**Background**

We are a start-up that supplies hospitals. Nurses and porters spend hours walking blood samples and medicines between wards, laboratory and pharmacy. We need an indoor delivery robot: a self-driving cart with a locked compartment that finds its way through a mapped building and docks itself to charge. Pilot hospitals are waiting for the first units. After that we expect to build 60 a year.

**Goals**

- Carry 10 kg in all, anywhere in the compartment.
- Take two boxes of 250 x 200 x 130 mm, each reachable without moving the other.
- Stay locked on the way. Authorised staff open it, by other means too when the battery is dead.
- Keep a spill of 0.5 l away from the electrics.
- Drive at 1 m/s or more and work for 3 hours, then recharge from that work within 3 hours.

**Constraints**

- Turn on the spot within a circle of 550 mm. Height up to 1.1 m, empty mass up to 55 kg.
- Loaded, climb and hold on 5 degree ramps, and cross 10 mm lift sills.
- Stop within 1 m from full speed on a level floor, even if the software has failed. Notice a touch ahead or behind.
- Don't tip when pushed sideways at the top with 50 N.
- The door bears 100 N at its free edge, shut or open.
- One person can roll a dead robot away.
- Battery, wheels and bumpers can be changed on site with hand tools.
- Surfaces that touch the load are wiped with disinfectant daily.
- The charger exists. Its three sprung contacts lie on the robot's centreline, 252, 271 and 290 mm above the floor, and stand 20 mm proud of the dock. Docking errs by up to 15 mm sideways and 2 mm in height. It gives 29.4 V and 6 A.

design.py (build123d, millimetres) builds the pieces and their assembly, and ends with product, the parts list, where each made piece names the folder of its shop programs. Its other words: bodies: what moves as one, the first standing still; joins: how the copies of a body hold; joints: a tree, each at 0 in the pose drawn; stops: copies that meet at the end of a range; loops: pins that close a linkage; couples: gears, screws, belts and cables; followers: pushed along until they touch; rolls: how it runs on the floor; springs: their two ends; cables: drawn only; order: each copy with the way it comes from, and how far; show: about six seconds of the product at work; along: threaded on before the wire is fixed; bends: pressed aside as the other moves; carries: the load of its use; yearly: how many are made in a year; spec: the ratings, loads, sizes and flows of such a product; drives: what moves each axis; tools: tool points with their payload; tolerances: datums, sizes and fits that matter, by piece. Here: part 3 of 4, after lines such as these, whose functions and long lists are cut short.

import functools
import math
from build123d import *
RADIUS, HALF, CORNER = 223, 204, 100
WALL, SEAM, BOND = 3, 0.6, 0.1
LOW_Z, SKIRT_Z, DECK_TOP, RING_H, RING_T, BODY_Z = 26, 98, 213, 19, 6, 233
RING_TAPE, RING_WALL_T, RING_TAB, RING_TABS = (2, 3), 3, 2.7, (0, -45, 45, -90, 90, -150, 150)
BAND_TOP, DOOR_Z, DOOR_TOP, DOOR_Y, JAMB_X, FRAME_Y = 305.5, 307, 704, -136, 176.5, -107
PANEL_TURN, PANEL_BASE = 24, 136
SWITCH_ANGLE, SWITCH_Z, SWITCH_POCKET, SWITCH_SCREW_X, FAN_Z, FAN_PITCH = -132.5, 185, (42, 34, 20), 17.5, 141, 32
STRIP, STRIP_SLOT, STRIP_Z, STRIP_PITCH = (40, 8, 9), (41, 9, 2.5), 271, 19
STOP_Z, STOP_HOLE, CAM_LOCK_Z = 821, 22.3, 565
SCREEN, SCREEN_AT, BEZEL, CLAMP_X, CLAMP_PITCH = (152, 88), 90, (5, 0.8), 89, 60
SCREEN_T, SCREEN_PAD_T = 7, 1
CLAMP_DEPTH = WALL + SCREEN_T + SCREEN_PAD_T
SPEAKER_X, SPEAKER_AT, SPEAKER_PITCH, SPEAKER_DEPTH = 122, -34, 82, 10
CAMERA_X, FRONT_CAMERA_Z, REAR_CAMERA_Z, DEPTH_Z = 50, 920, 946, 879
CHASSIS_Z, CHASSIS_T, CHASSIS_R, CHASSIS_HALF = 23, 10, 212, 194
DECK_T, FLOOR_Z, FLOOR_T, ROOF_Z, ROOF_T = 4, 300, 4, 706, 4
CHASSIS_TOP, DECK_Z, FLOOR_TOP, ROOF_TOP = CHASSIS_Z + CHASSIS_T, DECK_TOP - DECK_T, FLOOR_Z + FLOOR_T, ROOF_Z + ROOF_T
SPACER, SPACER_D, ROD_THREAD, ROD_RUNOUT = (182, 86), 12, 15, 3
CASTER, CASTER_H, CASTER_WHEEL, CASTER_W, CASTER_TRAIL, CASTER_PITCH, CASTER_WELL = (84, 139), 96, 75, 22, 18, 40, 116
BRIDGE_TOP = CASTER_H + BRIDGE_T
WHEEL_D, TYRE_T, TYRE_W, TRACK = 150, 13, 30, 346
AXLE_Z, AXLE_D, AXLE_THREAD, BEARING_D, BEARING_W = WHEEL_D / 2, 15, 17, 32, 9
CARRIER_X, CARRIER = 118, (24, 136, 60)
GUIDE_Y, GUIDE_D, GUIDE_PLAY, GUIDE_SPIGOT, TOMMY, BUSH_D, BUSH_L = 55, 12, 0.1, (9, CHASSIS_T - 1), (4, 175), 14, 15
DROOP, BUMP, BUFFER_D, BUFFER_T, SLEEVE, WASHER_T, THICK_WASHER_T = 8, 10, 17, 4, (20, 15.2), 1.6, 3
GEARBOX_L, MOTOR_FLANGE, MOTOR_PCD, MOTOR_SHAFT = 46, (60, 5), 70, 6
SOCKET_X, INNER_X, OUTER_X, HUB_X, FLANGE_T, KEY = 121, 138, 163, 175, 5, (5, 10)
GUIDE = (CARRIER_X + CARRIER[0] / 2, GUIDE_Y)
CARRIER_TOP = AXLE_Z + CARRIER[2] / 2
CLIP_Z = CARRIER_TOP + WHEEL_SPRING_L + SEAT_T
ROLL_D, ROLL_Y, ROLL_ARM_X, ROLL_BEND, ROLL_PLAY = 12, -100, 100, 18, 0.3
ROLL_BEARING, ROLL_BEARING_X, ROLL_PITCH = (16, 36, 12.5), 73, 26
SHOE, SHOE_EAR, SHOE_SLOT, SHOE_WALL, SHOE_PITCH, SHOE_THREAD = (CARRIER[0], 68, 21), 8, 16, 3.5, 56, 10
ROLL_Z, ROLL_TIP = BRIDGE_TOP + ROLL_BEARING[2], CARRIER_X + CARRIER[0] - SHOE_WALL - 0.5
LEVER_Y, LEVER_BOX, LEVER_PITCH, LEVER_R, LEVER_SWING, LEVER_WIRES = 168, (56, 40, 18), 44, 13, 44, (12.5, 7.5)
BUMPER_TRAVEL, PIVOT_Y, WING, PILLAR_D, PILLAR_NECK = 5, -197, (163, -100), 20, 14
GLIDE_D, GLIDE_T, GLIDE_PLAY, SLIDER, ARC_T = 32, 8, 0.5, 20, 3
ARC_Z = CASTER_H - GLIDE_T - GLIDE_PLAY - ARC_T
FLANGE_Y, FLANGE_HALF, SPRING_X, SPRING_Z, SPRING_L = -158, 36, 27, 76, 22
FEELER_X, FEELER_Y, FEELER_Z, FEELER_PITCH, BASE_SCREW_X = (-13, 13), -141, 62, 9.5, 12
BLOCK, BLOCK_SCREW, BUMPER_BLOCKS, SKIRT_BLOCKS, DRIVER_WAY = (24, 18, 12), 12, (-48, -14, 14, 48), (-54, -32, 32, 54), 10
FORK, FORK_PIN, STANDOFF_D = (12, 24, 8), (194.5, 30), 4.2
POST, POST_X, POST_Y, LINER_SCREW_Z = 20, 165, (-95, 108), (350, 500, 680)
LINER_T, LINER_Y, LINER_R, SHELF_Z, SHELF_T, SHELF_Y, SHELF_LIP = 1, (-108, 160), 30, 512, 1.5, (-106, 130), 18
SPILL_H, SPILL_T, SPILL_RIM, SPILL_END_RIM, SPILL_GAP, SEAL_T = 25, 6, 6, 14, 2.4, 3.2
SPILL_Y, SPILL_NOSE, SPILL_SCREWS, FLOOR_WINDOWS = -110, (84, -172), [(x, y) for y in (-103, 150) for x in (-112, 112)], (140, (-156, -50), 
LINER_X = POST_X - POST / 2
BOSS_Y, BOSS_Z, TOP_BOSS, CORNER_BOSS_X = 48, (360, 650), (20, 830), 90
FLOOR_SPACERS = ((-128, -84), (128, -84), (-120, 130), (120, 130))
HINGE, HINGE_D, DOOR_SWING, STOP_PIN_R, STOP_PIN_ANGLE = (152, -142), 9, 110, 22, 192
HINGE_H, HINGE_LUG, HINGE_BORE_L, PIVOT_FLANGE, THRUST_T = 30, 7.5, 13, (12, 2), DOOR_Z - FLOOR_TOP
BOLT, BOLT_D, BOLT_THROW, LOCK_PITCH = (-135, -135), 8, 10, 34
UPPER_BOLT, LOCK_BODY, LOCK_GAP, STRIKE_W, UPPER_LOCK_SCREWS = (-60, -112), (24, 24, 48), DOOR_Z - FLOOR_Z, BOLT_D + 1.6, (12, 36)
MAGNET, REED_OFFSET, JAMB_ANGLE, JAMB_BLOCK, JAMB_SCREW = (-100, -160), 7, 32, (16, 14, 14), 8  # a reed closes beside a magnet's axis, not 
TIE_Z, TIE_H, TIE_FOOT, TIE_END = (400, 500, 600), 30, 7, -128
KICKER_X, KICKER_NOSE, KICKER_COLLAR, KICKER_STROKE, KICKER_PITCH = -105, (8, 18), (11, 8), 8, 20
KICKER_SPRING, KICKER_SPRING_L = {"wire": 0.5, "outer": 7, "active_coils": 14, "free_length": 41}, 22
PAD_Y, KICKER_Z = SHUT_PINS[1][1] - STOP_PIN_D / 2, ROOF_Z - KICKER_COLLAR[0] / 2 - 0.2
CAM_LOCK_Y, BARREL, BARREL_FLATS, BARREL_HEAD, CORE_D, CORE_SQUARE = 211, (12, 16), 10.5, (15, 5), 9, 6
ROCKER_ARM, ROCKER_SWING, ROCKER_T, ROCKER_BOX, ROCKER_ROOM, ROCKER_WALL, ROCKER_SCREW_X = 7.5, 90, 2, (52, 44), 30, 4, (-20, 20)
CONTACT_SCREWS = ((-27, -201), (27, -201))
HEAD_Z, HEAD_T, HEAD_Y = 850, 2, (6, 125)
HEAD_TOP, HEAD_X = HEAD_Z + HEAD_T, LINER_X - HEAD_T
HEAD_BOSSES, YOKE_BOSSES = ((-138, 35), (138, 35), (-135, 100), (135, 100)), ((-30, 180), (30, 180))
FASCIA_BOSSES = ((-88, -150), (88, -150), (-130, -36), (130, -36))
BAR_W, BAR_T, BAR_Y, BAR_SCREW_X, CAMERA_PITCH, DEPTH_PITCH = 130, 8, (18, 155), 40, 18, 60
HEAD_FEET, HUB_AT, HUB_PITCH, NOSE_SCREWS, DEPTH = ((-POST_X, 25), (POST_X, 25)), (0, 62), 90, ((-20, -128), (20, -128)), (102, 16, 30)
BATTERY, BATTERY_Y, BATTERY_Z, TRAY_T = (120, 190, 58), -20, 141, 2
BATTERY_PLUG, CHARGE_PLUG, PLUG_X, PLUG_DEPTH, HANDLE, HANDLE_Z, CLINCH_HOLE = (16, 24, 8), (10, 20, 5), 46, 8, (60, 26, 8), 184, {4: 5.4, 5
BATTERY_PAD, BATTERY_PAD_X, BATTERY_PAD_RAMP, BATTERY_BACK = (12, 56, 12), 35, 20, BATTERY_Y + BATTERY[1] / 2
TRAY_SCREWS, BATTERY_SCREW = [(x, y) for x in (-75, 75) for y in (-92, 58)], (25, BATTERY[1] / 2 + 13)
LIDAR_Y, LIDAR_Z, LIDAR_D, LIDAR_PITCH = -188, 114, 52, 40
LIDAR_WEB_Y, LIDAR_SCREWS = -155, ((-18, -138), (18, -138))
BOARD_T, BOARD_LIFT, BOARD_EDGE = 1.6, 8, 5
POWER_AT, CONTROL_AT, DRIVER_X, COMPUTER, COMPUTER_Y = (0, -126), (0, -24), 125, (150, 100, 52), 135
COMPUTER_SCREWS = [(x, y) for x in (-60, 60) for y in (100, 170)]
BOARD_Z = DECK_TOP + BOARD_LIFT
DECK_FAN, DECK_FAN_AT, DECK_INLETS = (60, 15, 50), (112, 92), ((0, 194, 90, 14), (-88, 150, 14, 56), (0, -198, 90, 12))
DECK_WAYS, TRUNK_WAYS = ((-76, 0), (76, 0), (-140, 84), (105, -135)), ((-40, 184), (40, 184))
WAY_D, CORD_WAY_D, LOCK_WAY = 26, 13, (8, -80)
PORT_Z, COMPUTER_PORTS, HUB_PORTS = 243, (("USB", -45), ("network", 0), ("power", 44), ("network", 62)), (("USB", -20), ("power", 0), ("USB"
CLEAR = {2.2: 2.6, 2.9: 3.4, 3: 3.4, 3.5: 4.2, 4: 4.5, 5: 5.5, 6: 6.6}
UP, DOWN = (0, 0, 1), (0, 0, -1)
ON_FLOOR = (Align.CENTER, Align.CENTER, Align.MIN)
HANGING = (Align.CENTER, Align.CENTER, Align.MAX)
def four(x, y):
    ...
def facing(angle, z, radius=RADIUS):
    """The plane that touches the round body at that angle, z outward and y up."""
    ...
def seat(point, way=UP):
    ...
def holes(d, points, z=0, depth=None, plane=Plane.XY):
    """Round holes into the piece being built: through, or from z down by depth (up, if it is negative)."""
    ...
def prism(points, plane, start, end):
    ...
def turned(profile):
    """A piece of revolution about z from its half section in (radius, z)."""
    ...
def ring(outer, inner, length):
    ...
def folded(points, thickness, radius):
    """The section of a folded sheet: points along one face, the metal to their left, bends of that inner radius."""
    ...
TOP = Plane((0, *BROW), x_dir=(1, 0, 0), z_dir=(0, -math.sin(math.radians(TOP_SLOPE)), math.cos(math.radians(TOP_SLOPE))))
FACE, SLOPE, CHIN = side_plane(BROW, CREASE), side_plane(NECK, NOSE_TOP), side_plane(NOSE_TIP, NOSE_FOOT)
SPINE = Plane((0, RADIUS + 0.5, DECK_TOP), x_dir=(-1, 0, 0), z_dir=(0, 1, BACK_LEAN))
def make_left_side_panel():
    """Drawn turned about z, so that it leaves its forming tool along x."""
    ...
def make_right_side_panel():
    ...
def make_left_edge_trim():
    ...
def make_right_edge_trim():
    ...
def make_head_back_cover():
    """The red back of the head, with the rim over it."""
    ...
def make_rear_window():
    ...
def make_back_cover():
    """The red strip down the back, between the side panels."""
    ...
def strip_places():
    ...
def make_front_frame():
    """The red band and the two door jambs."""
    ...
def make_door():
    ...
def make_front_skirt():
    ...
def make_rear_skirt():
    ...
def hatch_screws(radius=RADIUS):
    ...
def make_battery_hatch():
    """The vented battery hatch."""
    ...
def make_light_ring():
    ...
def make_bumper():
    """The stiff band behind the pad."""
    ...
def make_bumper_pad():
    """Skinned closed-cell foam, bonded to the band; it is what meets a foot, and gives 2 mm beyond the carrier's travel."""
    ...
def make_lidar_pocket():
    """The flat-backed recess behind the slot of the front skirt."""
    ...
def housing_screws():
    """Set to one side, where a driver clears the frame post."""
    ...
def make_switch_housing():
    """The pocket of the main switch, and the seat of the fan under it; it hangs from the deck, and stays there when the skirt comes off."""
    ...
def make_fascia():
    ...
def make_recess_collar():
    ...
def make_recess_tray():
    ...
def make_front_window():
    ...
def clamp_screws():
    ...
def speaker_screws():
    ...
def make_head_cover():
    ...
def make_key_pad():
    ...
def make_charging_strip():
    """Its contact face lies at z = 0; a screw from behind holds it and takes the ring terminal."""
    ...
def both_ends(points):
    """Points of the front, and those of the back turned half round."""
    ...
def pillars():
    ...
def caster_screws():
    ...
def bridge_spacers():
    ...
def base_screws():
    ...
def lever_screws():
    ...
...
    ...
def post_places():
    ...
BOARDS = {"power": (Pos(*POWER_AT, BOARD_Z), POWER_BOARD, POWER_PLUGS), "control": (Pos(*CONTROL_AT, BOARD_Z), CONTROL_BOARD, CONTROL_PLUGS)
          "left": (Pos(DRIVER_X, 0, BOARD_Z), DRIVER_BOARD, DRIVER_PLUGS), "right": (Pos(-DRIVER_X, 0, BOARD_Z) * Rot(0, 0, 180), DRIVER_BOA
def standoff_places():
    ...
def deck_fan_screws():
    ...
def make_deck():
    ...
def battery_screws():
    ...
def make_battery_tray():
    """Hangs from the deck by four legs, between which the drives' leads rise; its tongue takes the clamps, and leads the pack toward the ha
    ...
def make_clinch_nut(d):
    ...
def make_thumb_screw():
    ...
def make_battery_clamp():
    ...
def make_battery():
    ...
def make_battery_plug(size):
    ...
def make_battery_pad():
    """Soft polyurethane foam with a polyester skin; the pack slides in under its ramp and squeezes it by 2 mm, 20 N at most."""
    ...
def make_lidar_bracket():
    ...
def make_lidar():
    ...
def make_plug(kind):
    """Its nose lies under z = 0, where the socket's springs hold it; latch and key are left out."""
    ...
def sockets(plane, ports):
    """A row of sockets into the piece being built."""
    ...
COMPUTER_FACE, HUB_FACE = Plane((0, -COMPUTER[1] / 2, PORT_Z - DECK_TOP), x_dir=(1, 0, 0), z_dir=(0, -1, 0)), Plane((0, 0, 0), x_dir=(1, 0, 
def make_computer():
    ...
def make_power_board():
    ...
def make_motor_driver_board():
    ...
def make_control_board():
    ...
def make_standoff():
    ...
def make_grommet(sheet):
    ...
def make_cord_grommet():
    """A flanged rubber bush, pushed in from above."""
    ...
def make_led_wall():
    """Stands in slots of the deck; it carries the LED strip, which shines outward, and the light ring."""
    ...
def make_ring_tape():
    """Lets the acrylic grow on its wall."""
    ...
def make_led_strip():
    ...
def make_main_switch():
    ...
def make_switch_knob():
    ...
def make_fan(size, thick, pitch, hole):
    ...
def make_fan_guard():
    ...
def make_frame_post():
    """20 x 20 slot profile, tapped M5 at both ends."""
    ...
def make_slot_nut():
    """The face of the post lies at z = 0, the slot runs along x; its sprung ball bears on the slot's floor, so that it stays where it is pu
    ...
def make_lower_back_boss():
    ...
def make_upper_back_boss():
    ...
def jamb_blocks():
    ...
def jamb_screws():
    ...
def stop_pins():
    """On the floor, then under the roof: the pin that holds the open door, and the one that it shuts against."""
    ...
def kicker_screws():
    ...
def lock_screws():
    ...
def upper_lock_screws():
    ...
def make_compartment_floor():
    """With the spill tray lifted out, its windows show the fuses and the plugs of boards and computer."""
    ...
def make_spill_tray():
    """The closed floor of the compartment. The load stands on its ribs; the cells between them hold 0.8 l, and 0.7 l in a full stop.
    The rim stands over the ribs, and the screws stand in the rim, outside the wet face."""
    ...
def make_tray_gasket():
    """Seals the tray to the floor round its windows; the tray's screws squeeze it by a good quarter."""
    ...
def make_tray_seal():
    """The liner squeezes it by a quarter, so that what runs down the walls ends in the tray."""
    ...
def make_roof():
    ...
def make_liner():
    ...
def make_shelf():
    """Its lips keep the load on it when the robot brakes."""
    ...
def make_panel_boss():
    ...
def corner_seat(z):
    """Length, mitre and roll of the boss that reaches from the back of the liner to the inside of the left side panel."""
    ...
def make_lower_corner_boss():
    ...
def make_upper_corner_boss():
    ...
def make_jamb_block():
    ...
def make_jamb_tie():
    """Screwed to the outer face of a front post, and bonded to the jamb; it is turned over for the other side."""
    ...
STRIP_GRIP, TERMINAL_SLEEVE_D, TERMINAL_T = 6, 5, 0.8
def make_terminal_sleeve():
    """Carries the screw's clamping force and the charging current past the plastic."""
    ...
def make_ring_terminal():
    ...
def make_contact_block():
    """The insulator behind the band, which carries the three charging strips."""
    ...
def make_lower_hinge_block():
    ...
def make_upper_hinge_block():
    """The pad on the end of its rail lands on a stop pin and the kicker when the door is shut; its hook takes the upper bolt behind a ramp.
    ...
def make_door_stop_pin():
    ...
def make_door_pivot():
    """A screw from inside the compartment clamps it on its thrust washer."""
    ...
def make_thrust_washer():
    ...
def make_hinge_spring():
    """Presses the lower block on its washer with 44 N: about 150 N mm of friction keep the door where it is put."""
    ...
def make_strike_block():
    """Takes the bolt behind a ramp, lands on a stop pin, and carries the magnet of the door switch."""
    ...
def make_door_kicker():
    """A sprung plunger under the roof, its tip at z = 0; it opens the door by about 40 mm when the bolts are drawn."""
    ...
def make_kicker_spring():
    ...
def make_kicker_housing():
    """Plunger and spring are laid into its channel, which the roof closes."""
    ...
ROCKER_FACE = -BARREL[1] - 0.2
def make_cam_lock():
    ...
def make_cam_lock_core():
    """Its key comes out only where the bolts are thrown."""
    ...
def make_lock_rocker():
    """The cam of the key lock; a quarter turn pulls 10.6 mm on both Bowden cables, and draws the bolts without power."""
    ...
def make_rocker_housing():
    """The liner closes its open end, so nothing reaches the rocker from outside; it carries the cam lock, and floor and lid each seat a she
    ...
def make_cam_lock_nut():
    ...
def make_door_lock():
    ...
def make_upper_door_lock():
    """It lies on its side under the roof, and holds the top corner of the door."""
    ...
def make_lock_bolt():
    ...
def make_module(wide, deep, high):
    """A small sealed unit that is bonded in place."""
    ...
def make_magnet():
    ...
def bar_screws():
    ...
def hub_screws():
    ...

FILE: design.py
def make_head_bracket():
    foot, (front, back) = POST_X + POST / 2, HEAD_Y
    with BuildPart() as bracket:
        section = folded([(-foot, ROOF_TOP), (-HEAD_X, ROOF_TOP), (-HEAD_X, HEAD_Z), (HEAD_X, HEAD_Z), (HEAD_X, ROOF_TOP), (foot, ROOF_TOP)], HEAD_T, HEAD_T)
        extrude(Plane.XZ.offset(-front) * section, back - front, dir=(0, 1, 0))
        add(prism([(-110, back), (110, back), (50, 188), (-50, 188)], Plane.XY, HEAD_Z, HEAD_TOP))
        with BuildSketch(Plane.YZ):
            with Locations(((front + back) / 2, (ROOF_TOP + HEAD_Z) / 2)):
                RectangleRounded(60, 80, 12)
        extrude(amount=200, both=True, mode=Mode.SUBTRACT)
        with BuildSketch(Plane.XY.offset(HEAD_Z)):
            with Locations(HUB_AT):
                RectangleRounded(64, 18, 4)
        extrude(amount=HEAD_T, mode=Mode.SUBTRACT)
        holes(CLEAR[4], [TOP_BOSS], plane=Plane.YZ)
        holes(CLEAR[5], post_places()[2:])
        holes(CLEAR[4], [*HEAD_FEET, *HEAD_BOSSES, *YOKE_BOSSES, *bar_screws()])
        holes(CLEAR[3], hub_screws())
    return bracket.part


def camera_screws(z):
    return [(x + way * CAMERA_PITCH / 2, z - HEAD_TOP) for x in (-CAMERA_X, CAMERA_X) for way in (-1, 1)]


def depth_screws(z):
    return [(way * DEPTH_PITCH / 2, z) for way in (-1, 1)]


def bar_window(z):
    """Middle, width and height of the opening that the camera leads pass."""
    return (0, z - HEAD_TOP - 8), 44, 28


def camera_bar(z, more=()):
    """One rigid plate for a stereo pair; it stands on its edge y = 0."""
    middle, wide, high = bar_window(z)
    with BuildPart() as bar:
        with BuildSketch() as outline:
            Rectangle(BAR_W, z + 14 - HEAD_TOP, align=(Align.CENTER, Align.MIN))
            fillet(outline.vertices().group_by(Axis.Y)[-1], 6)
            with Locations(middle):
                RectangleRounded(wide, high, 6, mode=Mode.SUBTRACT)
        extrude(amount=BAR_T)
        holes(CLEAR[3], [*camera_screws(z), *more])
        for d, depth in ((4, 8), (3.3, 10)):
            holes(d, [(way * BAR_SCREW_X, BAR_T / 2) for way in (-1, 1)], 0, depth, Plane.XZ)
    return bar.part


def make_front_camera_bar():
    return camera_bar(FRONT_CAMERA_Z, depth_screws(DEPTH_Z - HEAD_TOP))


def make_rear_camera_bar():
    return camera_bar(REAR_CAMERA_Z)


def make_camera():
    with BuildPart() as camera:
        with BuildSketch():
            RectangleRounded(26, 26, 3)
        extrude(amount=12)
        add(turned([(0, 12), (8, 12), (8, 23), (6, 23), (6, 22), (0, 22.6)]))
        holes(3, [(-CAMERA_PITCH / 2, 0), (CAMERA_PITCH / 2, 0)], 0, -6)
    return camera.part


def make_depth_sensor():
    with BuildPart() as sensor:
        with BuildSketch():
            RectangleRounded(*DEPTH[:2], 4)
        extrude(amount=DEPTH[2])
        holes(9, [(-42, 0), (10, 0), (34, 0)], DEPTH[2], 1)
        holes(3, depth_screws(0), 0, -6)
    return sensor.part


NOSE_SENSOR = Plane(CHIN.from_local_coords((0, -10, -6.5 - DEPTH[2])), x_dir=(1, 0, 0), z_dir=CHIN.z_dir)


def make_nose_sensor_bracket():
    top = NOSE_SENSOR.from_local_coords((0, 7))
    heel = top - NOSE_SENSOR.y_dir * ((top.Z - ROOF_TOP) / NOSE_SENSOR.y_dir.Z)
    with BuildPart() as bracket:
        extrude(Plane.YZ * folded([(top.Y, top.Z), (heel.Y, heel.Z), (NOSE_SCREWS[0][1] + 8, ROOF_TOP)], 2, 2), 38, both=True)
        holes(CLEAR[3], depth_screws(0), 1, 4, NOSE_SENSOR)
        holes(CLEAR[4], NOSE_SCREWS)
    return bracket.part


def make_screen():
    with BuildPart() as screen:
        Box(165, 100, SCREEN_T, align=HANGING)
        with BuildSketch():
            RectangleRounded(SCREEN[0] - 1, SCREEN[1] - 1, 2)
        extrude(amount=WALL - 1)
    return screen.part


def make_screen_clamp():
    with BuildPart() as strip:
        with BuildSketch():
            RectangleRounded(2 * CLAMP_X + 12, 14, 3)
        extrude(amount=-2)
        holes(CLEAR[2.9], [(-CLAMP_X, 0), (CLAMP_X, 0)])
    return strip.part


def make_screen_pad():
    """Drawn as fitted, squeezed from 1.5 mm."""
    with BuildPart() as pad:
        Box(150, 12, SCREEN_PAD_T, align=ON_FLOOR)
    return pad.part


def make_speaker():
    with BuildPart() as speaker:
        with BuildSketch():
            SlotOverall(SPEAKER_PITCH + 8, 12)
            RectangleRounded(68, 34, 8)
        extrude(amount=-2)
        with BuildSketch():
            RectangleRounded(60, 28, 8)
        extrude(amount=-8)
        holes(CLEAR[2.9], [(-SPEAKER_PITCH / 2, 0), (SPEAKER_PITCH / 2, 0)])
    return speaker.part


def make_head_hub():
    """All that is in the head plugs into it; the three leads from the body plug in from below, through the bracket."""
    with BuildPart() as hub:
        Box(HUB_PITCH + 30, 30, 22, align=ON_FLOOR)
        fillet(hub.edges().filter_by(Axis.Z), 3)
        holes(3, [(-HUB_PITCH / 2, 0), (HUB_PITCH / 2, 0)], 0, -8)
        sockets(HUB_FACE, HUB_PORTS)
    return hub.part


def make_stop_switch():
    """For a 22 mm panel hole (IEC 60947-5-1)."""
    return turned([(0, -38), (10, -38), (10, -14), (11, -14), (11, 0), (15, 0), (15, 1.5), (6.05, 1.5), (6.05, -9), (0, -9)])


def make_stop_nut():
    return ring(28, 22, 5)


def make_stop_button():
    return turned([(0, -5), (6, -5), (6, 5.5), (16, 5.5), (16, 8), (13, 9.5), (0, 10)])


def screw(kind, d, length):
    """A screw that bears on z = 0: a socket cap, a socket button or a cross-recessed thread-forming pan head."""
    across, high = {"cap": {3: (5.5, 3), 4: (7, 4)}, "button": {3: (5.7, 1.65), 4: (7.6, 2.2), 5: (9.5, 2.75), 6: (10.5, 3.3)}, "pan": {2.2: (4.2, 1.8), 2.9: (5.5, 2.4), 3.5: (6.6, 2.9)}}[kind][d]
    r, crown_r, tip = across / 2, across * {"cap": 0.45, "button": 0.28, "pan": 0.34}[kind], (0.8 * d, 0.1 * d) if kind == "pan" else (0.12 * d, 0.38 * d)
    with BuildPart() as body:
        with BuildSketch(Plane.XZ):
            with BuildLine():
                Polyline((crown_r, high), (0, high), (0, -length), (tip[1], -length), (d / 2, tip[0] - length), (d / 2, 0), (r, 0), (r, shoulder := high * {"cap": 0.9, "button": 0.15, "pan": 0.5}[kind]))
                RadiusArc((r, shoulder), (crown_r, high), -0.6 * across)
            make_face()
        revolve(axis=Axis.Z)
        with BuildSketch(Plane.XY.offset(high)):
            if kind == "pan":
                Rectangle(0.9 * d, 0.2 * d)
                Rectangle(0.2 * d, 0.9 * d)
            else:
                RegularPolygon({"cap": {3: 2.5, 4: 3}, "button": {3: 2, 4: 2.5, 5: 3, 6: 4}}[kind][d] / 2, 6, major_radius=False)
        extrude(amount=-0.55 * high, mode=Mode.SUBTRACT)
    return body.part


# ---------------------------------------------------------------- places

SIDES, ENDS = ("left", "right"), ("front", "rear")
HALF_TURNS = (Rot(0, 0, 0), Rot(0, 0, 180))
FRONT, BACK, LEFT, RIGHT = (0, -1, 0), (0, 1, 0), (1, 0, 0), (-1, 0, 0)
CASTERS = [turn * Pos(way * CASTER[0], -CASTER[1]) for turn in HALF_TURNS for way in (-1, 1)]
SWITCH, FAN, STOP = facing(SWITCH_ANGLE, SWITCH_Z, RADIUS - SWITCH_POCKET[2] - WALL), facing(SWITCH_ANGLE, FAN_Z, RADIUS - 14), SPINE.shift_origin(SPINE.from_local_coords((0, STOP_Z - DECK_TOP)))
BARS = [Plane((0, y - way * BAR_T / 2, HEAD_TOP), x_dir=(-way, 0, 0), z_dir=(0, way, 0)) for y, way in zip(BAR_Y, (-1, 1))]
CAMERA_Z, KEY_AT_TOP, ANTENNA = (FRONT_CAMERA_Z, REAR_CAMERA_Z), (113, 93), (147, 68)


def along_axle(x, points=((0, 0),)):
    """Places on the left drive module, then the same on the right one."""
    return [turn * Pos(x, 0, AXLE_Z) * Rot(0, 90, 0) * Pos(u, v) for turn in HALF_TURNS for u, v in points]


def level(points, z, way=UP):
    return [seat((x, y, z), way) for x, y in points]


def on_plane(plane, points, z, flip=False):
    return [plane.location * Pos(x, y, z) * Rot(180 * flip, 0, 0) for x, y in points]


def guides(z):
    return level(both_ends([(GUIDE[0], -GUIDE_Y), GUIDE]), z)


def twice(places):
    return [turn * place for turn in HALF_TURNS for place in places]


def inside_walls(points, depth):
    """Places on the left wall of the compartment, then on the right one, facing in; depth is measured from the posts."""
    return [Plane((way * (LINER_X - depth), y, z), x_dir=UP, z_dir=(-way, 0, 0)).location for way in (1, -1) for y, z in points]


def outside_posts(points, lift):
    return [place * Rot(180, 0, 0) for place in inside_walls(points, -POST - lift)]


def blocks(angles, radius, top):
    return twice([Rot(0, 0, angle) * Pos(0, BOND - radius, top) for angle in angles])


LINER_POINTS = [[(y, z) for y in POST_Y] for z in LINER_SCREW_Z]
FEELERS = twice([Pos(x, FEELER_Y, FEELER_Z + 3.2) * Rot(0, 180 * (x < 0), 0) * Pos(0, 0, -3.2) for x in FEELER_X])
UPPER_LOCK = Plane((*UPPER_BOLT, ROOF_Z - LOCK_BODY[0] / 2), x_dir=UP, z_dir=RIGHT)
CLAMPS = on_plane(TOP, [(0, SCREEN_AT + way * CLAMP_PITCH / 2) for way in (-1, 1)], -CLAMP_DEPTH)
BOSS_POINTS = [(y, z) for y in (-BOSS_Y, BOSS_Y) for z in BOSS_Z]
PIVOTS = [seat((*HINGE, FLOOR_TOP)), seat((*HINGE, ROOF_Z), DOWN)]
LEVER, ROCKER, KICKER = Pos(0, LEVER_Y, BRIDGE_TOP), Plane((0, CAM_LOCK_Y, CAM_LOCK_Z), x_dir=RIGHT, z_dir=BACK).location, seat((KICKER_X, PAD_Y, KICKER_Z), FRONT)
OVER = (Rot(0, 0, 0), Rot(0, 180, 0))
FORKS = twice([Pos(way * (HALF - WALL - BOND), -FORK_PIN[1], DECK_Z - 0.5 - FORK[2] / 2) * turn for way, turn in zip((1, -1), OVER)])
TIE_POINTS = [(POST_Y[0], z) for z in TIE_Z]
REED = (MAGNET[0] + REED_OFFSET, MAGNET[1])
PORTS = [(kind, Pos(0, COMPUTER_Y, DECK_TOP) * COMPUTER_FACE.location * Pos(x, 0)) for kind, x in COMPUTER_PORTS]
PORTS += [(kind, Pos(*HUB_AT, HEAD_TOP) * HUB_FACE.location * Pos(x, 0)) for kind, x in HUB_PORTS]


def ports(kind):
    return [place for name, place in PORTS if name == kind]


def behind_liner(points):
    """Screws from inside the compartment through its back wall, at (x, z)."""
    return [seat((x, LINER_Y[1] - LINER_T, z), FRONT) for x, z in points]


def corner_places(z):
    roll = math.radians(corner_seat(z)[2])
    return [Plane((way * CORNER_BOSS_X, LINER_Y[1], z), x_dir=(way * math.cos(roll), 0, math.sin(roll)), z_dir=BACK).location for way in (1, -1)]


def placed(piece, places):
    return [place * piece for place in places]


if __name__ == "__main__":
    m3x6, m3x10, m4x6, m4x8, m4x20 = (screw("button", d, length) for d, length in ((3, 6), (3, 10), (4, 6), (4, 8), (4, 20)))
    m3x12, m4x12, m5x10, m5x16, m6x16 = (screw("button", d, length) for d, length in ((3, 12), (4, 12), (5, 10), (5, 16), (6, 16)))
    small_tapper, tapper = screw("pan", 2.9, 9.5), screw("pan", 3.5, 13)
    assembly = Compound(children=[
        make_chassis().moved(Pos(0, 0, CHASSIS_Z)),  # Chassis-1
        *placed(make_guide_post(), guides(CHASSIS_TOP)),  # Guide post
        *placed(make_pillar(), level(both_ends(pillars()), CHASSIS_TOP)),  # Pillar
        *placed(make_deck_spacer(), level(both_ends(bridge_spacers()), BRIDGE_TOP)),  # Deck spacer
        *placed(screw("button", 6, 20), level(both_ends(pillars()), CHASSIS_Z, DOWN)),  # Chassis screw
        *placed(make_thick_washer(), guides(CHASSIS_Z - THICK_WASHER_T)),  # Guide post washer
        *placed(m6x16, [place * Rot(180, 0, 0) for place in guides(CHASSIS_Z - THICK_WASHER_T)]),  # Guide post screw
        *placed(make_buffer(), guides(CHASSIS_TOP) + guides(CARRIER_TOP + BUMP)),  # Buffer
        *placed(make_stop_sleeve(), guides(CARRIER_TOP + BUMP + BUFFER_T)),  # Stop sleeve
        *placed(make_wheel_spring(), guides(CARRIER_TOP)),  # Wheel spring
        *placed(make_spring_clip(), [Pos(place.position) for place in guides(CLIP_Z)]),  # Spring clip
        *placed(make_caster_bridge(), HALF_TURNS),  # Caster bridge
        *placed(m6x16, level(both_ends(pillars()), BRIDGE_TOP) + level(both_ends(bridge_spacers()), CASTER_H, DOWN)),  # Bridge screw
        *placed(make_caster_plate(), [Pos(c.position) for c in CASTERS]),  # Caster plate
        *placed(make_caster_fork(), [Pos(c.position) for c in CASTERS]),  # Caster fork
        *placed(make_caster_wheel(), [Pos(c.position) * Pos(0, CASTER_TRAIL, CASTER_WHEEL / 2) * Rot(0, 90, 0) for c in CASTERS]),  # Caster wheel
        *placed(screw("button", 5, 8), level(both_ends(caster_screws()), CASTER_H - 3, DOWN)),  # Caster screw
        make_brake_lever_housing().moved(LEVER),  # Brake lever housing-1
        make_brake_lever().moved(LEVER * Rot(0, 0, -LEVER_SWING / 2)),  # Brake lever-1
        *placed(m4x12, level(both_ends(lever_screws())[2:], CASTER_H, DOWN)),  # Brake lever screw
        *placed(make_wheel_carrier(), along_axle(CARRIER_X)),  # Wheel carrier
        *placed(make_guide_bush(), guides(CARRIER_TOP - CARRIER[2]) + guides(CARRIER_TOP - BUSH_L)),  # Guide bush
        *placed(make_gearbox_housing(), along_axle(CARRIER_X)),  # Gearbox housing
        *placed(make_gearbox_output(), along_axle(CARRIER_X)),  # Gearbox output
        *placed(make_gearbox_input(), along_axle(CARRIER_X)),  # Gearbox input
        *placed(make_motor_stator(), along_axle(CARRIER_X)),  # Motor stator
        *placed(make_motor_rotor(), along_axle(CARRIER_X)),  # Motor rotor
        *placed(make_motor_brake(), along_axle(CARRIER_X)),  # Motor brake
        *placed(make_brake_release_arm(), along_axle(CARRIER_X)),  # Brake release arm
        *placed(make_motor_encoder(), along_axle(CARRIER_X)),  # Motor encoder
        *placed(screw("cap", 4, 12), [place * Rot(180, 0, 0) for place in along_axle(CARRIER_X - GEARBOX_L - MOTOR_FLANGE[1], motor_screws())]),  # Motor screw
        *placed(make_axle(), along_axle(SOCKET_X)),  # Axle
        *placed(make_bearing_inner_ring(), along_axle(INNER_X) + along_axle(OUTER_X)),  # Bearing inner ring
        *placed(make_bearing_outer_ring(), along_axle(INNER_X) + along_axle(OUTER_X)),  # Bearing outer ring
        *placed(make_bearing_spacer(), along_axle(INNER_X + BEARING_W)),  # Bearing spacer
        *placed(make_bearing_housing(), along_axle(INNER_X)),  # Bearing housing
        *placed(screw("cap", 4, 35), along_axle(CARRIER_X + CARRIER[0] + FLANGE_T, gear_screws())),  # Gearbox screw
        *placed(make_hub_collar(), along_axle(OUTER_X + BEARING_W)),  # Hub collar
        *placed(make_hub_key(), along_axle(SOCKET_X + KEY_AT, [(3 - AXLE_D / 2, 0)])),  # Hub key
        *placed(make_wheel_hub(), along_axle((TRACK - TYRE_W) / 2)),  # Wheel hub
        *placed(make_tyre(), along_axle((TRACK - TYRE_W) / 2)),  # Tyre
        *placed(make_wide_washer(), along_axle((TRACK + TYRE_W) / 2)),  # Hub washer
        *placed(m6x16, along_axle((TRACK + TYRE_W) / 2 + WASHER_T)),  # Hub screw with thread lock
        make_anti_roll_bar().moved(Pos(0, ROLL_Y, ROLL_Z)),  # Anti-roll bar-1
        *placed(make_roll_bearing(), [Pos(way * ROLL_BEARING_X, ROLL_Y, ROLL_Z) * turn for turn in OVER for way in (1, -1)]),  # Roll bearing
        *placed(screw("button", 5, 30), level(roll_screws(), ROLL_Z + ROLL_BEARING[2])),  # Roll bearing screw
        *placed(make_roll_shoe(), twice([Pos(GUIDE[0], 0, CARRIER_TOP)])),  # Roll shoe
        *placed(m5x16, level(both_ends(shoe_screws()), CARRIER_TOP + SHOE_EAR)),  # Roll shoe screw
        *placed(make_bumper_base(), HALF_TURNS),  # Bumper base
        *placed(tapper, level(both_ends(base_screws()), BRIDGE_TOP)),  # Bumper base screw
        *placed(make_bumper_switch(), FEELERS),  # Bumper switch
        *placed(make_switch_lever(), FEELERS),  # Switch lever
        *placed(screw("pan", 2.2, 13), level(both_ends(feeler_screws()), FEELER_Z, DOWN)),  # Bumper switch screw
        *placed(make_bumper_spring(), twice([seat((x, FLANGE_Y, SPRING_Z), BACK) for x in (-SPRING_X, SPRING_X)])),  # Bumper spring
        *placed(make_slider(), twice([Pos(0, PIVOT_Y, ARC_Z)])),  # Slider
        *placed(make_bumper_glide(), twice(level(pillars()[1:], ARC_Z - GLIDE_T) + level(pillars(), ARC_Z + ARC_T))),  # Bumper glide
        *placed(make_bumper_carrier(), HALF_TURNS),  # Bumper carrier
        *placed(make_bumper(), HALF_TURNS),  # Bumper
        *placed(make_bumper_pad(), HALF_TURNS),  # Bumper pad
        *placed(make_bumper_block(), blocks(BUMPER_BLOCKS, RADIUS, ARC_Z)),  # Bumper block
        *placed(screw("button", 4, 16), level(both_ends(bumper_screws()), ARC_Z - BLOCK[2], DOWN)),  # Bumper screw
        make_deck().moved(Pos(0, 0, DECK_Z)),  # Deck-1
        *placed(m6x16, level(four(*GUIDE) + four(*SPACER), DECK_TOP)),  # Deck screw
        *placed(make_standoff(), level(standoff_places(), DECK_Z)),  # Standoff
        *placed(make_standoff(), level(four(*FORK_PIN), DECK_TOP, DOWN)),  # Skirt pin
        *placed(make_grommet(DECK_T), level(DECK_WAYS, DECK_Z) + level(TRUNK_WAYS, FLOOR_Z) + level(TRUNK_WAYS, ROOF_Z)),  # Grommet
        make_cord_grommet().moved(Pos(*LOCK_WAY, ROOF_Z)),  # Cord grommet-1
        make_computer().moved(Pos(0, COMPUTER_Y, DECK_TOP)),  # Computer-1
        *placed(m4x8, level(COMPUTER_SCREWS, DECK_Z, DOWN)),  # Computer screw
        *placed(make_plug("power"), ports("power")),  # Power plug
        *placed(make_plug("network"), ports("network")),  # Network plug
        *placed(make_plug("USB"), ports("USB")),  # USB plug
        make_fan(*DECK_FAN, CLEAR[4]).moved(Pos(*DECK_FAN_AT, DECK_TOP + DECK_FAN[1])),  # Deck fan-1
        *placed(m4x20, level(deck_fan_screws(), DECK_TOP + DECK_FAN[1])),  # Deck fan screw
        make_power_board().moved(BOARDS["power"][0]),  # Power board-1
        make_control_board().moved(BOARDS["control"][0]),  # Control board-1
        *placed(make_motor_driver_board(), [BOARDS[side][0] for side in SIDES]),  # Motor driver board
        *placed(m3x6, level(standoff_places(), BOARD_Z + BOARD_T)),  # Board screw
        make_battery_tray(),  # Battery tray-1
        *placed(make_clinch_nut(4), level(battery_screws(), BATTERY_Z - TRAY_T, DOWN)),  # Tray nut
        *placed(m4x6, level(TRAY_SCREWS, DECK_Z - TRAY_T, DOWN)),  # Tray screw
        *placed(make_battery_clamp(), [Pos(0, BATTERY_Y, BATTERY_Z) * turn * Pos(0, BATTERY[1] / 2) for turn in HALF_TURNS[::-1]]),  # Battery clamp
        *placed(m4x6, level(battery_screws()[:2], BATTERY_Z + TRAY_T)),  # Battery clamp screw
        *placed(make_thumb_screw(), level(battery_screws()[2:], BATTERY_Z + TRAY_T)),  # Battery thumb screw
        *placed(make_battery_pad(), [Pos(way * BATTERY_PAD_X, BATTERY_Y, DECK_Z) for way in (-1, 1)]),  # Battery pad
        make_battery().moved(Pos(0, BATTERY_Y, BATTERY_Z)),  # Battery-1
        make_battery_plug(BATTERY_PLUG).moved(Pos(-PLUG_X, BATTERY_BACK - PLUG_DEPTH, HANDLE_Z)),  # Battery plug-1
        make_battery_plug(CHARGE_PLUG).moved(Pos(PLUG_X, BATTERY_BACK - PLUG_DEPTH, HANDLE_Z)),  # Charging plug-1
        make_lidar_bracket(),  # Lidar bracket-1
        *placed(m4x6, level(LIDAR_SCREWS, DECK_Z - 2, DOWN)),  # Lidar bracket screw
        make_lidar().moved(Pos(0, LIDAR_Y, LIDAR_Z)),  # Lidar-1
        *placed(m3x6, level([(way * LIDAR_PITCH / 2, LIDAR_Y) for way in (-1, 1)], LIDAR_Z - 2, DOWN)),  # Lidar screw
        make_front_skirt(),  # Front skirt-1
        make_lidar_pocket(),  # Lidar pocket-1
        make_rear_skirt(),  # Rear skirt-1
        *placed(make_hatch_bracket(), [Rot(0, 0, 180 + way * BRACKET_ANGLE) for way in (-1, 1)]),  # Hatch bracket
        *placed(make_cover_block(), blocks(SKIRT_BLOCKS, RADIUS - WALL, BRIDGE_TOP + BLOCK[2])),  # Cover block
        *placed(make_skirt_fork(), FORKS),  # Skirt fork
        *placed(screw("pan", 3.5, 16), level(both_ends(skirt_screws()), CASTER_H, DOWN)),  # Skirt screw
        make_switch_housing(),  # Switch housing-1
        *placed(tapper, level(housing_screws(), DECK_TOP)),  # Switch housing screw
        make_main_switch().moved(SWITCH.location),  # Main switch-1
        make_switch_knob().moved(SWITCH.location),  # Main switch knob-1
        *placed(m3x6, on_plane(SWITCH, [(-SWITCH_SCREW_X, 0), (SWITCH_SCREW_X, 0)], WALL)),  # Main switch screw
        make_fan(40, 10, FAN_PITCH, CLEAR[2.9]).moved(FAN.location),  # Fan-1
        make_fan_guard().moved(FAN.location * Pos(0, 0, -10)),  # Fan guard-1
        *placed(screw("pan", 2.9, 19), on_plane(FAN, four(FAN_PITCH / 2, FAN_PITCH / 2), -11, True)),  # Fan screw
        make_battery_hatch(),  # Battery hatch-1
        *placed(screw("pan", 2.9, 13), [plane.location for plane in hatch_screws()]),  # Hatch screw
        make_led_wall(),  # LED wall-1
        *placed(make_ring_tape(), [Pos(0, 0, z) for z in (DECK_TOP + 1, DECK_TOP + RING_H - RING_TAPE[1])]),  # Ring tape
        make_light_ring(),  # Light ring-1
        make_led_strip(),  # LED strip-1
        *placed(make_frame_post(), level(post_places(), DECK_TOP)),  # Frame post
        *placed(m5x16, level(post_places(), DECK_Z, DOWN) + level(post_places()[:2], ROOF_TOP) + level(post_places()[2:], ROOF_TOP + HEAD_T)),  # Post screw
        *placed(make_floor_spacer(), level(FLOOR_SPACERS, DECK_TOP)),  # Floor spacer
        *placed(m6x16, level(FLOOR_SPACERS, DECK_Z, DOWN) + level(FLOOR_SPACERS, FLOOR_TOP)),  # Floor screw
        make_compartment_floor().moved(Pos(0, 0, FLOOR_Z)),  # Compartment floor-1
        make_spill_tray().moved(Pos(0, 0, FLOOR_TOP)),  # Spill tray-1
        make_tray_seal().moved(Pos(0, 0, FLOOR_TOP)),  # Tray seal-1
        make_tray_gasket().moved(Pos(0, 0, FLOOR_TOP)),  # Tray gasket-1

        *placed(screw("button", 4, 30), level(SPILL_SCREWS, FLOOR_TOP + SPILL_H)),  # Spill tray screw
        make_door_lock().moved(Pos(*BOLT, FLOOR_Z)),  # Door lock-1
        make_lock_bolt().moved(Pos(*BOLT, FLOOR_Z)),  # Lock bolt-1
        make_upper_door_lock().moved(UPPER_LOCK.location),  # Upper door lock-1
        make_lock_bolt().moved(UPPER_LOCK.location),  # Upper lock bolt-1
        *placed(m4x8, level(lock_screws(), FLOOR_TOP) + level(upper_lock_screws(), ROOF_TOP)),  # Lock screw
        make_module(20, 12, 6).moved(Pos(*REED, FLOOR_Z)),  # Door switch-1
        *placed(make_slot_nut(), [place for points in LINER_POINTS for place in inside_walls(points, 0)] + outside_posts(TIE_POINTS, 0)),  # Slot nut
        make_liner(),  # Liner-1
        make_shelf(),  # Shelf-1
        make_rocker_housing().moved(ROCKER),  # Rocker housing-1
        make_cam_lock().moved(ROCKER),  # Cam lock-1
        make_cam_lock_core().moved(ROCKER),  # Cam lock core-1
        make_cam_lock_nut().moved(ROCKER * seat((0, 0, -ROCKER_WALL), DOWN)),  # Cam lock nut-1
        make_lock_rocker().moved(ROCKER * Pos(0, 0, ROCKER_FACE)),  # Lock rocker-1
        m4x6.moved(ROCKER * seat((0, 0, ROCKER_FACE - ROCKER_T), DOWN)),  # Rocker screw-1
        *placed(tapper, behind_liner([(x, CAM_LOCK_Z) for x in ROCKER_SCREW_X])),  # Rocker housing screw
        make_kicker_housing(),  # Kicker housing-1
        make_door_kicker().moved(KICKER),  # Door kicker-1
        make_kicker_spring().moved(KICKER * Pos(0, 0, -KICKER_NOSE[1] - KICKER_COLLAR[1] - KICKER_SPRING_L)),  # Kicker spring-1
        *placed(tapper, level(kicker_screws(), ROOF_TOP)),  # Kicker screw
        *placed(m4x6, inside_walls(LINER_POINTS[0], LINER_T) + inside_walls(LINER_POINTS[2], LINER_T)),  # Liner screw
        *placed(m4x8, inside_walls(LINER_POINTS[1], LINER_T + SHELF_T)),  # Shelf screw
        make_roof().moved(Pos(0, 0, ROOF_Z)),  # Roof-1
        make_nose_sensor_bracket(),  # Nose sensor bracket-1
        *placed(m4x6, level(NOSE_SCREWS, ROOF_TOP + 2)),  # Nose bracket screw
        make_head_bracket(),  # Head bracket-1
        *placed(m4x6, level(HEAD_FEET, ROOF_TOP + HEAD_T)),  # Head bracket screw
        make_front_camera_bar().moved(BARS[0].location),  # Front camera bar-1
        make_rear_camera_bar().moved(BARS[1].location),  # Rear camera bar-1
        *placed(m4x8, level(bar_screws(), HEAD_Z, DOWN)),  # Camera bar screw
        *placed(make_camera(), [place for bar, z in zip(BARS, CAMERA_Z) for place in on_plane(bar, [(x, z - HEAD_TOP) for x in (-CAMERA_X, CAMERA_X)], BAR_T)]),  # Camera
        *placed(make_depth_sensor(), [*on_plane(BARS[0], [(0, DEPTH_Z - HEAD_TOP)], BAR_T), NOSE_SENSOR.location]),  # Depth sensor
        *placed(m3x12, on_plane(BARS[0], camera_screws(FRONT_CAMERA_Z) + depth_screws(DEPTH_Z - HEAD_TOP), 0, True) + on_plane(BARS[1], camera_screws(REAR_CAMERA_Z), 0, True)),  # Camera screw
        *placed(m3x6, on_plane(NOSE_SENSOR, depth_screws(0), -2, True)),  # Nose sensor screw
        make_head_hub().moved(Pos(*HUB_AT, HEAD_TOP)),  # Head hub-1
        *placed(m3x6, level(hub_screws(), HEAD_Z, DOWN)),  # Head hub screw
        make_head_cover(),  # Head cover-1
        make_front_window(),  # Front window-1
        *placed(make_key_pad(), [TOP.location * Pos(0, 0, -1), TOP.location * Pos(0, 0, 3) * Rot(0, 180, 0)]),  # Key pad
        make_module(24, 44, 5).moved(TOP.location * Pos(*KEY_AT_TOP, -WALL)),  # Touch key-1
        make_module(24, 44, 6).moved(TOP.location * Pos(-KEY_AT_TOP[0], KEY_AT_TOP[1], -WALL)),  # Card reader-1
        *placed(make_module(14, 40, 1), on_plane(TOP, [(way * ANTENNA[0], ANTENNA[1]) for way in (1, -1)], -WALL)),  # Antenna
        make_screen().moved(TOP.location * Pos(0, SCREEN_AT, -WALL)),  # Touchscreen-1
        *placed(make_screen_clamp(), CLAMPS),  # Screen clamp
        *placed(make_screen_pad(), CLAMPS),  # Screen pad
        *placed(small_tapper, on_plane(TOP, clamp_screws(), -CLAMP_DEPTH - 2, True)),  # Screen screw
        *placed(make_speaker(), on_plane(FACE, [(x, SPEAKER_AT) for x in (-SPEAKER_X, SPEAKER_X)], -SPEAKER_DEPTH)),  # Speaker
        *placed(small_tapper, on_plane(FACE, speaker_screws(), -SPEAKER_DEPTH - 2, True)),  # Speaker screw
        make_head_back_cover(),  # Head back cover-1
        make_rear_window(),  # Rear window-1
        *placed(tapper, level(HEAD_BOSSES + YOKE_BOSSES, HEAD_Z, DOWN)),  # Head cover screw
        make_back_cover(),  # Back cover-1
        make_stop_switch().moved(STOP.location),  # Emergency stop switch-1
        make_stop_button().moved(STOP.location),  # Emergency stop button-1
        make_stop_nut().moved(STOP.location * Pos(0, 0, -WALL - 5.45)),  # Emergency stop nut-1
        make_lower_back_boss(),  # Lower back boss-1
        make_upper_back_boss(),  # Upper back boss-1
        *placed(tapper, behind_liner([(0, z) for z in BOSS_Z])),  # Back cover screw
        make_front_frame(),  # Front frame-1
        make_contact_block(),  # Contact block-1
        *placed(make_charging_strip(), [Plane(point, x_dir=LEFT, z_dir=FRONT).location for point in strip_places()]),  # Charging strip
        *placed(make_terminal_sleeve(), [seat((x, y + STRIP[2], z), BACK) for x, y, z in strip_places()]),  # Terminal sleeve
        *placed(make_ring_terminal(), [Plane((x, y + STRIP[2] + STRIP_GRIP, z), x_dir=LEFT, z_dir=BACK).location for x, y, z in strip_places()]),  # Ring terminal
        *placed(m3x10, [seat((x, y + STRIP[2] + STRIP_GRIP + TERMINAL_T, z), BACK) for x, y, z in strip_places()]),  # Terminal screw
        *placed(make_jamb_block(), jamb_blocks()),  # Jamb block
        *placed(make_jamb_tie(), [Pos(0, 0, z) * turn for turn in OVER for z in TIE_Z]),  # Jamb tie
        *placed(m4x12, outside_posts(TIE_POINTS, TIE_FOOT)),  # Jamb tie screw
        *placed(tapper, level(CONTACT_SCREWS, FLOOR_TOP) + level(jamb_screws(), ROOF_TOP)),  # Front frame screw
        make_door(),  # Door-1
        make_lower_hinge_block(),  # Lower hinge block-1
        make_upper_hinge_block(),  # Upper hinge block-1
        make_strike_block(),  # Strike block-1
        make_magnet().moved(Pos(*MAGNET, DOOR_Z)),  # Door magnet-1
        *placed(make_clinch_nut(5), [place * Rot(180, 0, 0) * Pos(0, 0, FLOOR_T) for place in PIVOTS]),  # Pivot nut
        *placed(make_thrust_washer(), PIVOTS),  # Thrust washer
        *placed(make_door_pivot(), [place * Pos(0, 0, THRUST_T) for place in PIVOTS]),  # Door pivot
        make_hinge_spring().moved(Pos(*HINGE, DOOR_Z + HINGE_BORE_L)),  # Hinge spring-1
        *placed(screw("button", 5, 40), [place * Pos(0, 0, THRUST_T + HINGE_H) for place in PIVOTS]),  # Pivot screw
        *placed(make_door_stop_pin(), level(stop_pins()[0], FLOOR_TOP) + level(stop_pins()[1], ROOF_Z, DOWN)),  # Door stop pin
        *placed(m5x10, level(stop_pins()[0], FLOOR_Z, DOWN) + level(stop_pins()[1], ROOF_TOP)),  # Door stop screw
        make_fascia(),  # Fascia-1
        make_recess_collar(),  # Recess collar-1
        make_recess_tray(),  # Recess tray-1
        *placed(tapper, level(FASCIA_BOSSES, ROOF_Z, DOWN)),  # Fascia screw
        make_left_side_panel().moved(Rot(0, 0, PANEL_TURN)),  # Left side panel-1
        make_right_side_panel().moved(Rot(0, 0, -PANEL_TURN)),  # Right side panel-1
        make_left_edge_trim(),  # Left edge trim-1
        make_right_edge_trim(),  # Right edge trim-1
        *placed(make_panel_boss(), [place * Rot(180, 0, 0) for place in inside_walls(BOSS_POINTS, 0) + inside_walls([TOP_BOSS], 0)]),  # Panel boss
        *placed(make_lower_corner_boss(), corner_places(BOSS_Z[0])),  # Lower corner boss
        *placed(make_upper_corner_boss(), corner_places(BOSS_Z[1])),  # Upper corner boss
        *placed(tapper, inside_walls(BOSS_POINTS, LINER_T) + inside_walls([TOP_BOSS], HEAD_T) + behind_liner([(way * CORNER_BOSS_X, z) for z in BOSS_Z for way in (1, -1)])),  # Panel screw
    ])


# ---------------------------------------------------------------- the product

WHITE, RED, GREY, DARK, BLACK = "#f1f1ee", "#b3141a", "#8c8e8a", "#595b57", "#141518"
AL, AL_SHEET, STEEL, STAINLESS = "aluminium 6061-T6", "aluminium 5052-H32", "mild steel S235", "stainless steel 304"
GEARBOX, MOTOR = "planetary gearbox 20:1, two stages, 12 N m", "brushless motor 24 V 100 W 3000 rpm with Hall sensors, 1000-line encoder and 0.12 N m spring brake with hand release"
SWIVEL, FEELER, ISOLATOR = "plate swivel castor 75 mm, 60 kg, ball races", "lever microswitch 20 x 10 x 6.4, 5 A, normally closed", "rotary battery switch 48 V 50 A"
LOCK, MUSHROOM = "solenoid bolt 24 V 8 W with return spring and Bowden release", "emergency stop switch 22 mm, latching, two normally closed contacts 24 V 3 A"
SIDE_LOCK, TWIN_LEVER = "solenoid bolt 24 V 8 W, side mounting, with return spring and Bowden release", "lever for two Bowden cables, 10 mm pull, with two detents and a switch 24 V 1 A"
KEY_LOCK = "cam lock M12 x 1, six wafers, quarter turn, with two keys"

MADE = {
    "Chassis": (STEEL, "black paint"), "Guide post": ("stainless steel 303", "stainless steel"), "Deck spacer": (AL, "aluminium"), "Buffer": ("rubber NR", "black rubber"),
    "Stop sleeve": ("PA12", "white plastic"), "Wheel spring": ("spring steel", "blackened steel"), "Caster bridge": (STEEL, "black paint"), "Wheel carrier": (AL, "aluminium"),
    "Axle": ("steel C45", "blackened steel"), "Bearing spacer": ("stainless steel 303", "stainless steel"), "Bearing housing": (AL, "aluminium"), "Hub collar": ("stainless steel 303", "stainless steel"),
    "Wheel hub": (AL, "aluminium"), "Bumper base": ("PA12", "white plastic"), "Bumper spring": ("spring steel", "blackened steel"), "Slider": ("acetal (POM)", "black plastic"),
    "Bumper carrier": (STEEL, "zinc steel"), "Bumper": (AL_SHEET, f"{DARK} paint"), "Cover block": ("PA12", "white plastic"), "Bumper glide": ("acetal (POM)", "black plastic"),
    "Deck": (STEEL, "zinc steel"), "Power board": ("FR4", "green"), "Control board": ("FR4", "green"), "Motor driver board": ("FR4", "green"),
    "Battery tray": (STEEL, "zinc steel"), "Battery clamp": (STEEL, "zinc steel"), "Battery pad": ("foam", "black foam"), "Lidar bracket": (STEEL, "zinc steel"),
    "Front skirt": ("ABS", f"{WHITE} plastic"), "Lidar pocket": ("resin", f"{WHITE} paint"), "Rear skirt": ("ABS", f"{WHITE} plastic"), "Hatch bracket": ("PA12", "white plastic"),
    "Switch housing": ("PA12", "white plastic"), "Battery hatch": ("ABS", f"{WHITE} plastic"), "Light ring": ("acrylic", "#cdfbe4 plastic"), "Frame post": ("aluminium 6063-T6", "aluminium"),
    "Floor spacer": (AL, "aluminium"), "Compartment floor": (AL_SHEET, "aluminium"), "Liner": ("stainless steel 316L", "stainless steel"), "Shelf": ("stainless steel 316L", "stainless steel"),
    "Door kicker": ("acetal (POM)", "black plastic"), "Roof": (AL_SHEET, "aluminium"), "Nose sensor bracket": (AL_SHEET, "aluminium"), "Head bracket": (AL_SHEET, "aluminium"),
    "Front camera bar": (AL, "aluminium"), "Rear camera bar": (AL, "aluminium"), "Head cover": ("resin", f"{GREY} paint"), "Front window": ("acrylic", f"{BLACK} plastic"),
    "Key pad": ("acrylic", "white plastic"), "Screen clamp": (AL_SHEET, "aluminium"), "Head back cover": ("resin", f"{RED} paint"), "Rear window": ("resin", f"{BLACK} plastic"),
    "Back cover": ("ABS", f"{RED} plastic"), "Front frame": ("ABS", f"{RED} plastic"), "Contact block": ("PA12", "black plastic"), "Charging strip": ("brass C360", "brass"),
    "Jamb block": ("PA12", "white plastic"), "Door": ("PC", "#1b1e21 plastic"), "Lower hinge block": ("PA12", "black plastic"), "Upper hinge block": ("PA12", "black plastic"),
    "Strike block": ("PA12", "black plastic"), "Door pivot": ("stainless steel 303", "stainless steel"), "Fascia": ("resin", f"{GREY} paint"), "Recess collar": ("resin", "#6e1a1c paint"),
    "Recess tray": ("resin", "#74786f paint"), "Left side panel": ("ABS", f"{WHITE} plastic"), "Right side panel": ("ABS", f"{WHITE} plastic"),
    "Left edge trim": ("resin", f"{RED} paint"), "Right edge trim": ("resin", f"{RED} paint"), "Panel boss": ("ABS", "white plastic"),
    "Spill tray": ("ABS", "white plastic"), "Door stop pin": ("stainless steel 303", "stainless steel"), "Lower back boss": ("PA12", "white plastic"), "Upper back boss": ("PA12", "white plastic"),
    "Pillar": ("free-cutting steel 11SMnPb30", "zinc steel"), "LED wall": ("ABS", "white plastic"), "Lower corner boss": ("ABS", "white plastic"), "Upper corner boss": ("ABS", "white plastic"),
    "Rocker housing": ("PA12", "white plastic"), "Lock rocker": (STAINLESS, "stainless steel"), "Kicker housing": ("PA12", "black plastic"), "Kicker spring": (STAINLESS, "stainless steel"),
    "Hinge spring": (STAINLESS, "stainless steel"), "Thrust washer": ("stainless steel 303", "stainless steel"), "Anti-roll bar": (STAINLESS, "stainless steel"), "Roll bearing": ("PA12", "black plastic"),
    "Roll shoe": ("PA12", "black plastic"), "Bumper pad": ("foam", f"{DARK} foam"), "Bumper block": ("PA12", "white plastic"), "Skirt fork": ("PA12", "white plastic"), "Jamb tie": ("PA12", "black plastic"),
}
# Screws in metal threads of the base, the drives and the door gear take medium thread lock; those in plastics take none.
STANDARD = {
    "ISO7380 M3x6": ["Board screw", "Lidar screw", "Main switch screw", "Nose sensor screw", "Head hub screw"], "ISO7380 M3x10": ["Terminal screw"], "ISO7380 M3x12": ["Camera screw"],
    "ISO7380 M4x6": ["Tray screw", "Battery clamp screw", "Lidar bracket screw", "Liner screw", "Nose bracket screw", "Head bracket screw", "Rocker screw"],
    "ISO7380 M4x8": ["Computer screw", "Lock screw", "Camera bar screw", "Shelf screw"], "ISO7380 M4x12": ["Brake lever screw", "Jamb tie screw"],
    "ISO7380 M4x16": ["Bumper screw"], "ISO7380 M4x20": ["Deck fan screw"], "ISO7380 M4x30": ["Spill tray screw"],
    "ISO7380 M5x8": ["Caster screw"], "ISO7380 M5x10": ["Door stop screw"], "ISO7380 M5x16": ["Post screw", "Roll shoe screw"], "ISO7380 M5x30": ["Roll bearing screw"], "ISO7380 M5x40": ["Pivot screw"],
    "ISO7380 M6x16": ["Guide post screw", "Bridge screw", "Deck screw", "Floor screw", "Hub screw with thread lock"], "ISO7380 M6x20": ["Chassis screw"],
    "ISO4762 M4x12": ["Motor screw"], "ISO4762 M4x35": ["Gearbox screw"], "CLINCH M4": ["Tray nut"], "CLINCH M5": ["Pivot nut"], "DIN6799 9": ["Spring clip"], "ISO4035 M12x1": ["Cam lock nut"],
    "TAPPING 2.2x13": ["Bumper switch screw"], "TAPPING 2.9x9.5": ["Screen screw", "Speaker screw"], "TAPPING 2.9x13": ["Hatch screw"], "TAPPING 2.9x19": ["Fan screw"], "TAPPING 3.5x16": ["Skirt screw"],
    "TAPPING 3.5x13": ["Switch housing screw", "Head cover screw", "Back cover screw", "Front frame screw", "Fascia screw", "Panel screw",
                       "Bumper base screw", "Rocker housing screw", "Kicker screw"],
    "BEARING 6002": ["Bearing inner ring", "Bearing outer ring"], "STANDOFF M3x12": ["Standoff", "Skirt pin"], "MAGNET 6x3": ["Door magnet"],
}
PITCH = {3: 0.5, 4: 0.7, 5: 0.8, 6: 1, 12: 1, 22: 1.5}


def tapped(d, points, start, end, male=False):
    return [{"male": male, "d": d, "pitch": PITCH[d], "from": [x, y, start], "to": [x, y, end]} for x, y in points]


def bought(name, material, finish, grams, threads=(), **more):
    return {"bought": name, "material": material, "finish": finish, "grams": grams, **({"threads": threads} if threads else {}), **more}


def pair(pitch):
    return [(-pitch / 2, 0), (pitch / 2, 0)]


BOUGHT = {
    "Caster plate": bought(SWIVEL, "steel", "zinc steel", 110), "Caster fork": bought(SWIVEL, "steel", "zinc steel", 130), "Caster wheel": bought(SWIVEL, "TPU", "dark grey plastic", 95),
    "Guide bush": bought("plain bush 12 x 14 x 15, oiled", "sintered bronze", "bronze", 4), "Guide post washer": bought("thick washer DIN 7349 M6", "steel", "zinc steel", 5),
    "Brake lever housing": bought(TWIN_LEVER, "PA6-GF30", "black plastic", 45, tapped(4, pair(LEVER_PITCH), 0, 8)), "Brake lever": bought(TWIN_LEVER, "PA6-GF30", "black plastic", 15),
    "Gearbox housing": bought(GEARBOX, "steel", "steel", 540, tapped(4, gear_screws(), 0, -8) + tapped(4, motor_screws(), -GEARBOX_L, 8 - GEARBOX_L)),
    "Gearbox output": bought(GEARBOX, "steel", "steel", 190), "Gearbox input": bought(GEARBOX, "steel", "steel", 35),
    "Motor stator": bought(MOTOR, "steel", "black paint", 480), "Motor rotor": bought(MOTOR, "steel", "steel", 210),
    "Motor brake": bought(MOTOR, "steel", "zinc steel", 220), "Brake release arm": bought(MOTOR, "steel", "zinc steel", 24), "Motor encoder": bought(MOTOR, "PC", "black plastic", 25),
    "Hub key": bought("parallel key DIN 6885 A 5 x 5 x 10", "steel C45", "steel", 2), "Hub washer": bought("washer DIN 9021 M6", "steel", "zinc steel", 3),
    "Tyre": bought("press-on polyurethane tyre 150 x 30 for a 124 mm rim", "TPU", "#4a4c50 plastic", 200),
    "Bumper switch": bought(FEELER, "PBT-GF30", "black plastic", 2), "Switch lever": bought(FEELER, "stainless spring steel 301", "stainless steel", 0.2, flexible=True),
    "Grommet": bought("grommet for a 26 mm hole in 4 mm", "rubber EPDM", "black rubber", 3), "Tray seal": bought("self-adhesive closed-cell EPDM foam tape 9 x 3.2", "foam", "black foam", 4),
    "Tray gasket": bought("self-adhesive closed-cell EPDM foam tape 6 x 3", "foam", "black foam", 2),
    "Cam lock": bought(KEY_LOCK, "zinc", "chrome", 10, tapped(BARREL[0], [(0, 0)], 0, -BARREL[1], male=True)),
    "Cam lock core": bought(KEY_LOCK, "zinc", "chrome", 8, tapped(4, [(0, 0)], ROCKER_FACE - ROCKER_T + 0.2, ROCKER_FACE - ROCKER_T + 8)),
    "Computer": bought("fanless computer 9-36 V 35 W with Ethernet, CAN and USB-C", "aluminium", "dark grey paint", 1100, tapped(4, [(x, y - COMPUTER_Y) for x, y in COMPUTER_SCREWS], 0, 6)),
    "Battery": bought("lithium-ion battery pack 25.9 V 17.5 Ah (7s5p) with handle, and two sockets behind its BMS protection, 30 A fuse and thermistor", "ABS", "#24508f plastic", 2700),
    "Battery plug": bought("XT60 right-angle plug 30 A", "PA6", "yellow plastic", 6), "Charging plug": bought("XT30 right-angle plug 15 A", "PA6", "yellow plastic", 2),
    "Battery thumb screw": bought("knurled screw DIN 464 M4x6", "steel", "zinc steel", 8, tapped(4, [(0, 0)], 0, -6, male=True)),
    "Power plug": bought("Micro-Fit 3.0 plug, two poles, 5 A", "PA6", "black plastic", 2), "Network plug": bought("RJ45 plug with boot", "PC", "blue plastic", 3), "USB plug": bought("USB-C plug", "PVC", "black plastic", 3),
    "Deck fan": bought("fan 60 x 60 x 15, 24 V 2 W, 30 m3/h", "PBT-GF30", "black plastic", 40),
    "Terminal sleeve": bought("spacer sleeve 5 x 3.2 x 6", "brass C360", "brass", 0.6), "Ring terminal": bought("ring terminal M3 for 1.5 mm2", "copper", "copper", 0.5),
    "Lidar": bought("2D lidar scanner 24 V 4 W, Ethernet, with switchable protective fields and two 24 V field outputs", "PC", f"{BLACK} plastic", 130, tapped(3, pair(LIDAR_PITCH), 0, 6)),
    "Main switch": bought(ISOLATOR, "PA6-GF30", "black plastic", 70, tapped(3, pair(2 * SWITCH_SCREW_X), 0, -7)), "Main switch knob": bought(ISOLATOR, "PA6-GF30", f"{RED} plastic", 10),
    "Fan": bought("fan 40 x 40 x 10, 24 V 1 W", "PBT-GF30", "black plastic", 16), "Fan guard": bought("finger guard 40 x 40", "steel", "zinc steel", 5),
    "Ring tape": bought("double-sided acrylic foam tape 3 x 2", "foam", "white foam", 5), "Screen pad": bought("self-adhesive foam tape 12 x 1.5", "foam", "black foam", 1),
    "LED strip": bought("RGB LED strip 5 V 6 W, 10 mm, self-adhesive", "silicone", "white plastic", 25),
    "Door lock": bought(LOCK, "steel", "zinc steel", 150, tapped(4, pair(LOCK_PITCH), 0, -7)), "Lock bolt": bought(LOCK, "steel", "steel", 14),
    "Upper door lock": bought(SIDE_LOCK, "steel", "zinc steel", 140, [{"male": False, "d": 4, "pitch": PITCH[4], "from": [12, 0, -z], "to": [6, 0, -z]} for z in UPPER_LOCK_SCREWS]),
    "Upper lock bolt": bought(SIDE_LOCK, "steel", "steel", 14), "Cord grommet": bought("push-in grommet for a 13 mm hole", "rubber EPDM", "black rubber", 1),
    "Door switch": bought("reed switch 24 V 0.5 A, self-adhesive", "ABS", "black plastic", 3), "Slot nut": bought("slot nut M4 with spring ball for 20 mm profile", "steel", "zinc steel", 3, tapped(4, [(0, 0)], -0.3, -5)),
    "Camera": bought("global-shutter camera, USB 5 V 1 W", "aluminium", f"{BLACK} paint", 25, tapped(3, pair(CAMERA_PITCH), 0, 6)),
    "Depth sensor": bought("3D depth camera, USB 5 V 2 W", "aluminium", "#222c38 paint", 70, tapped(3, pair(DEPTH_PITCH), 0, 6)),
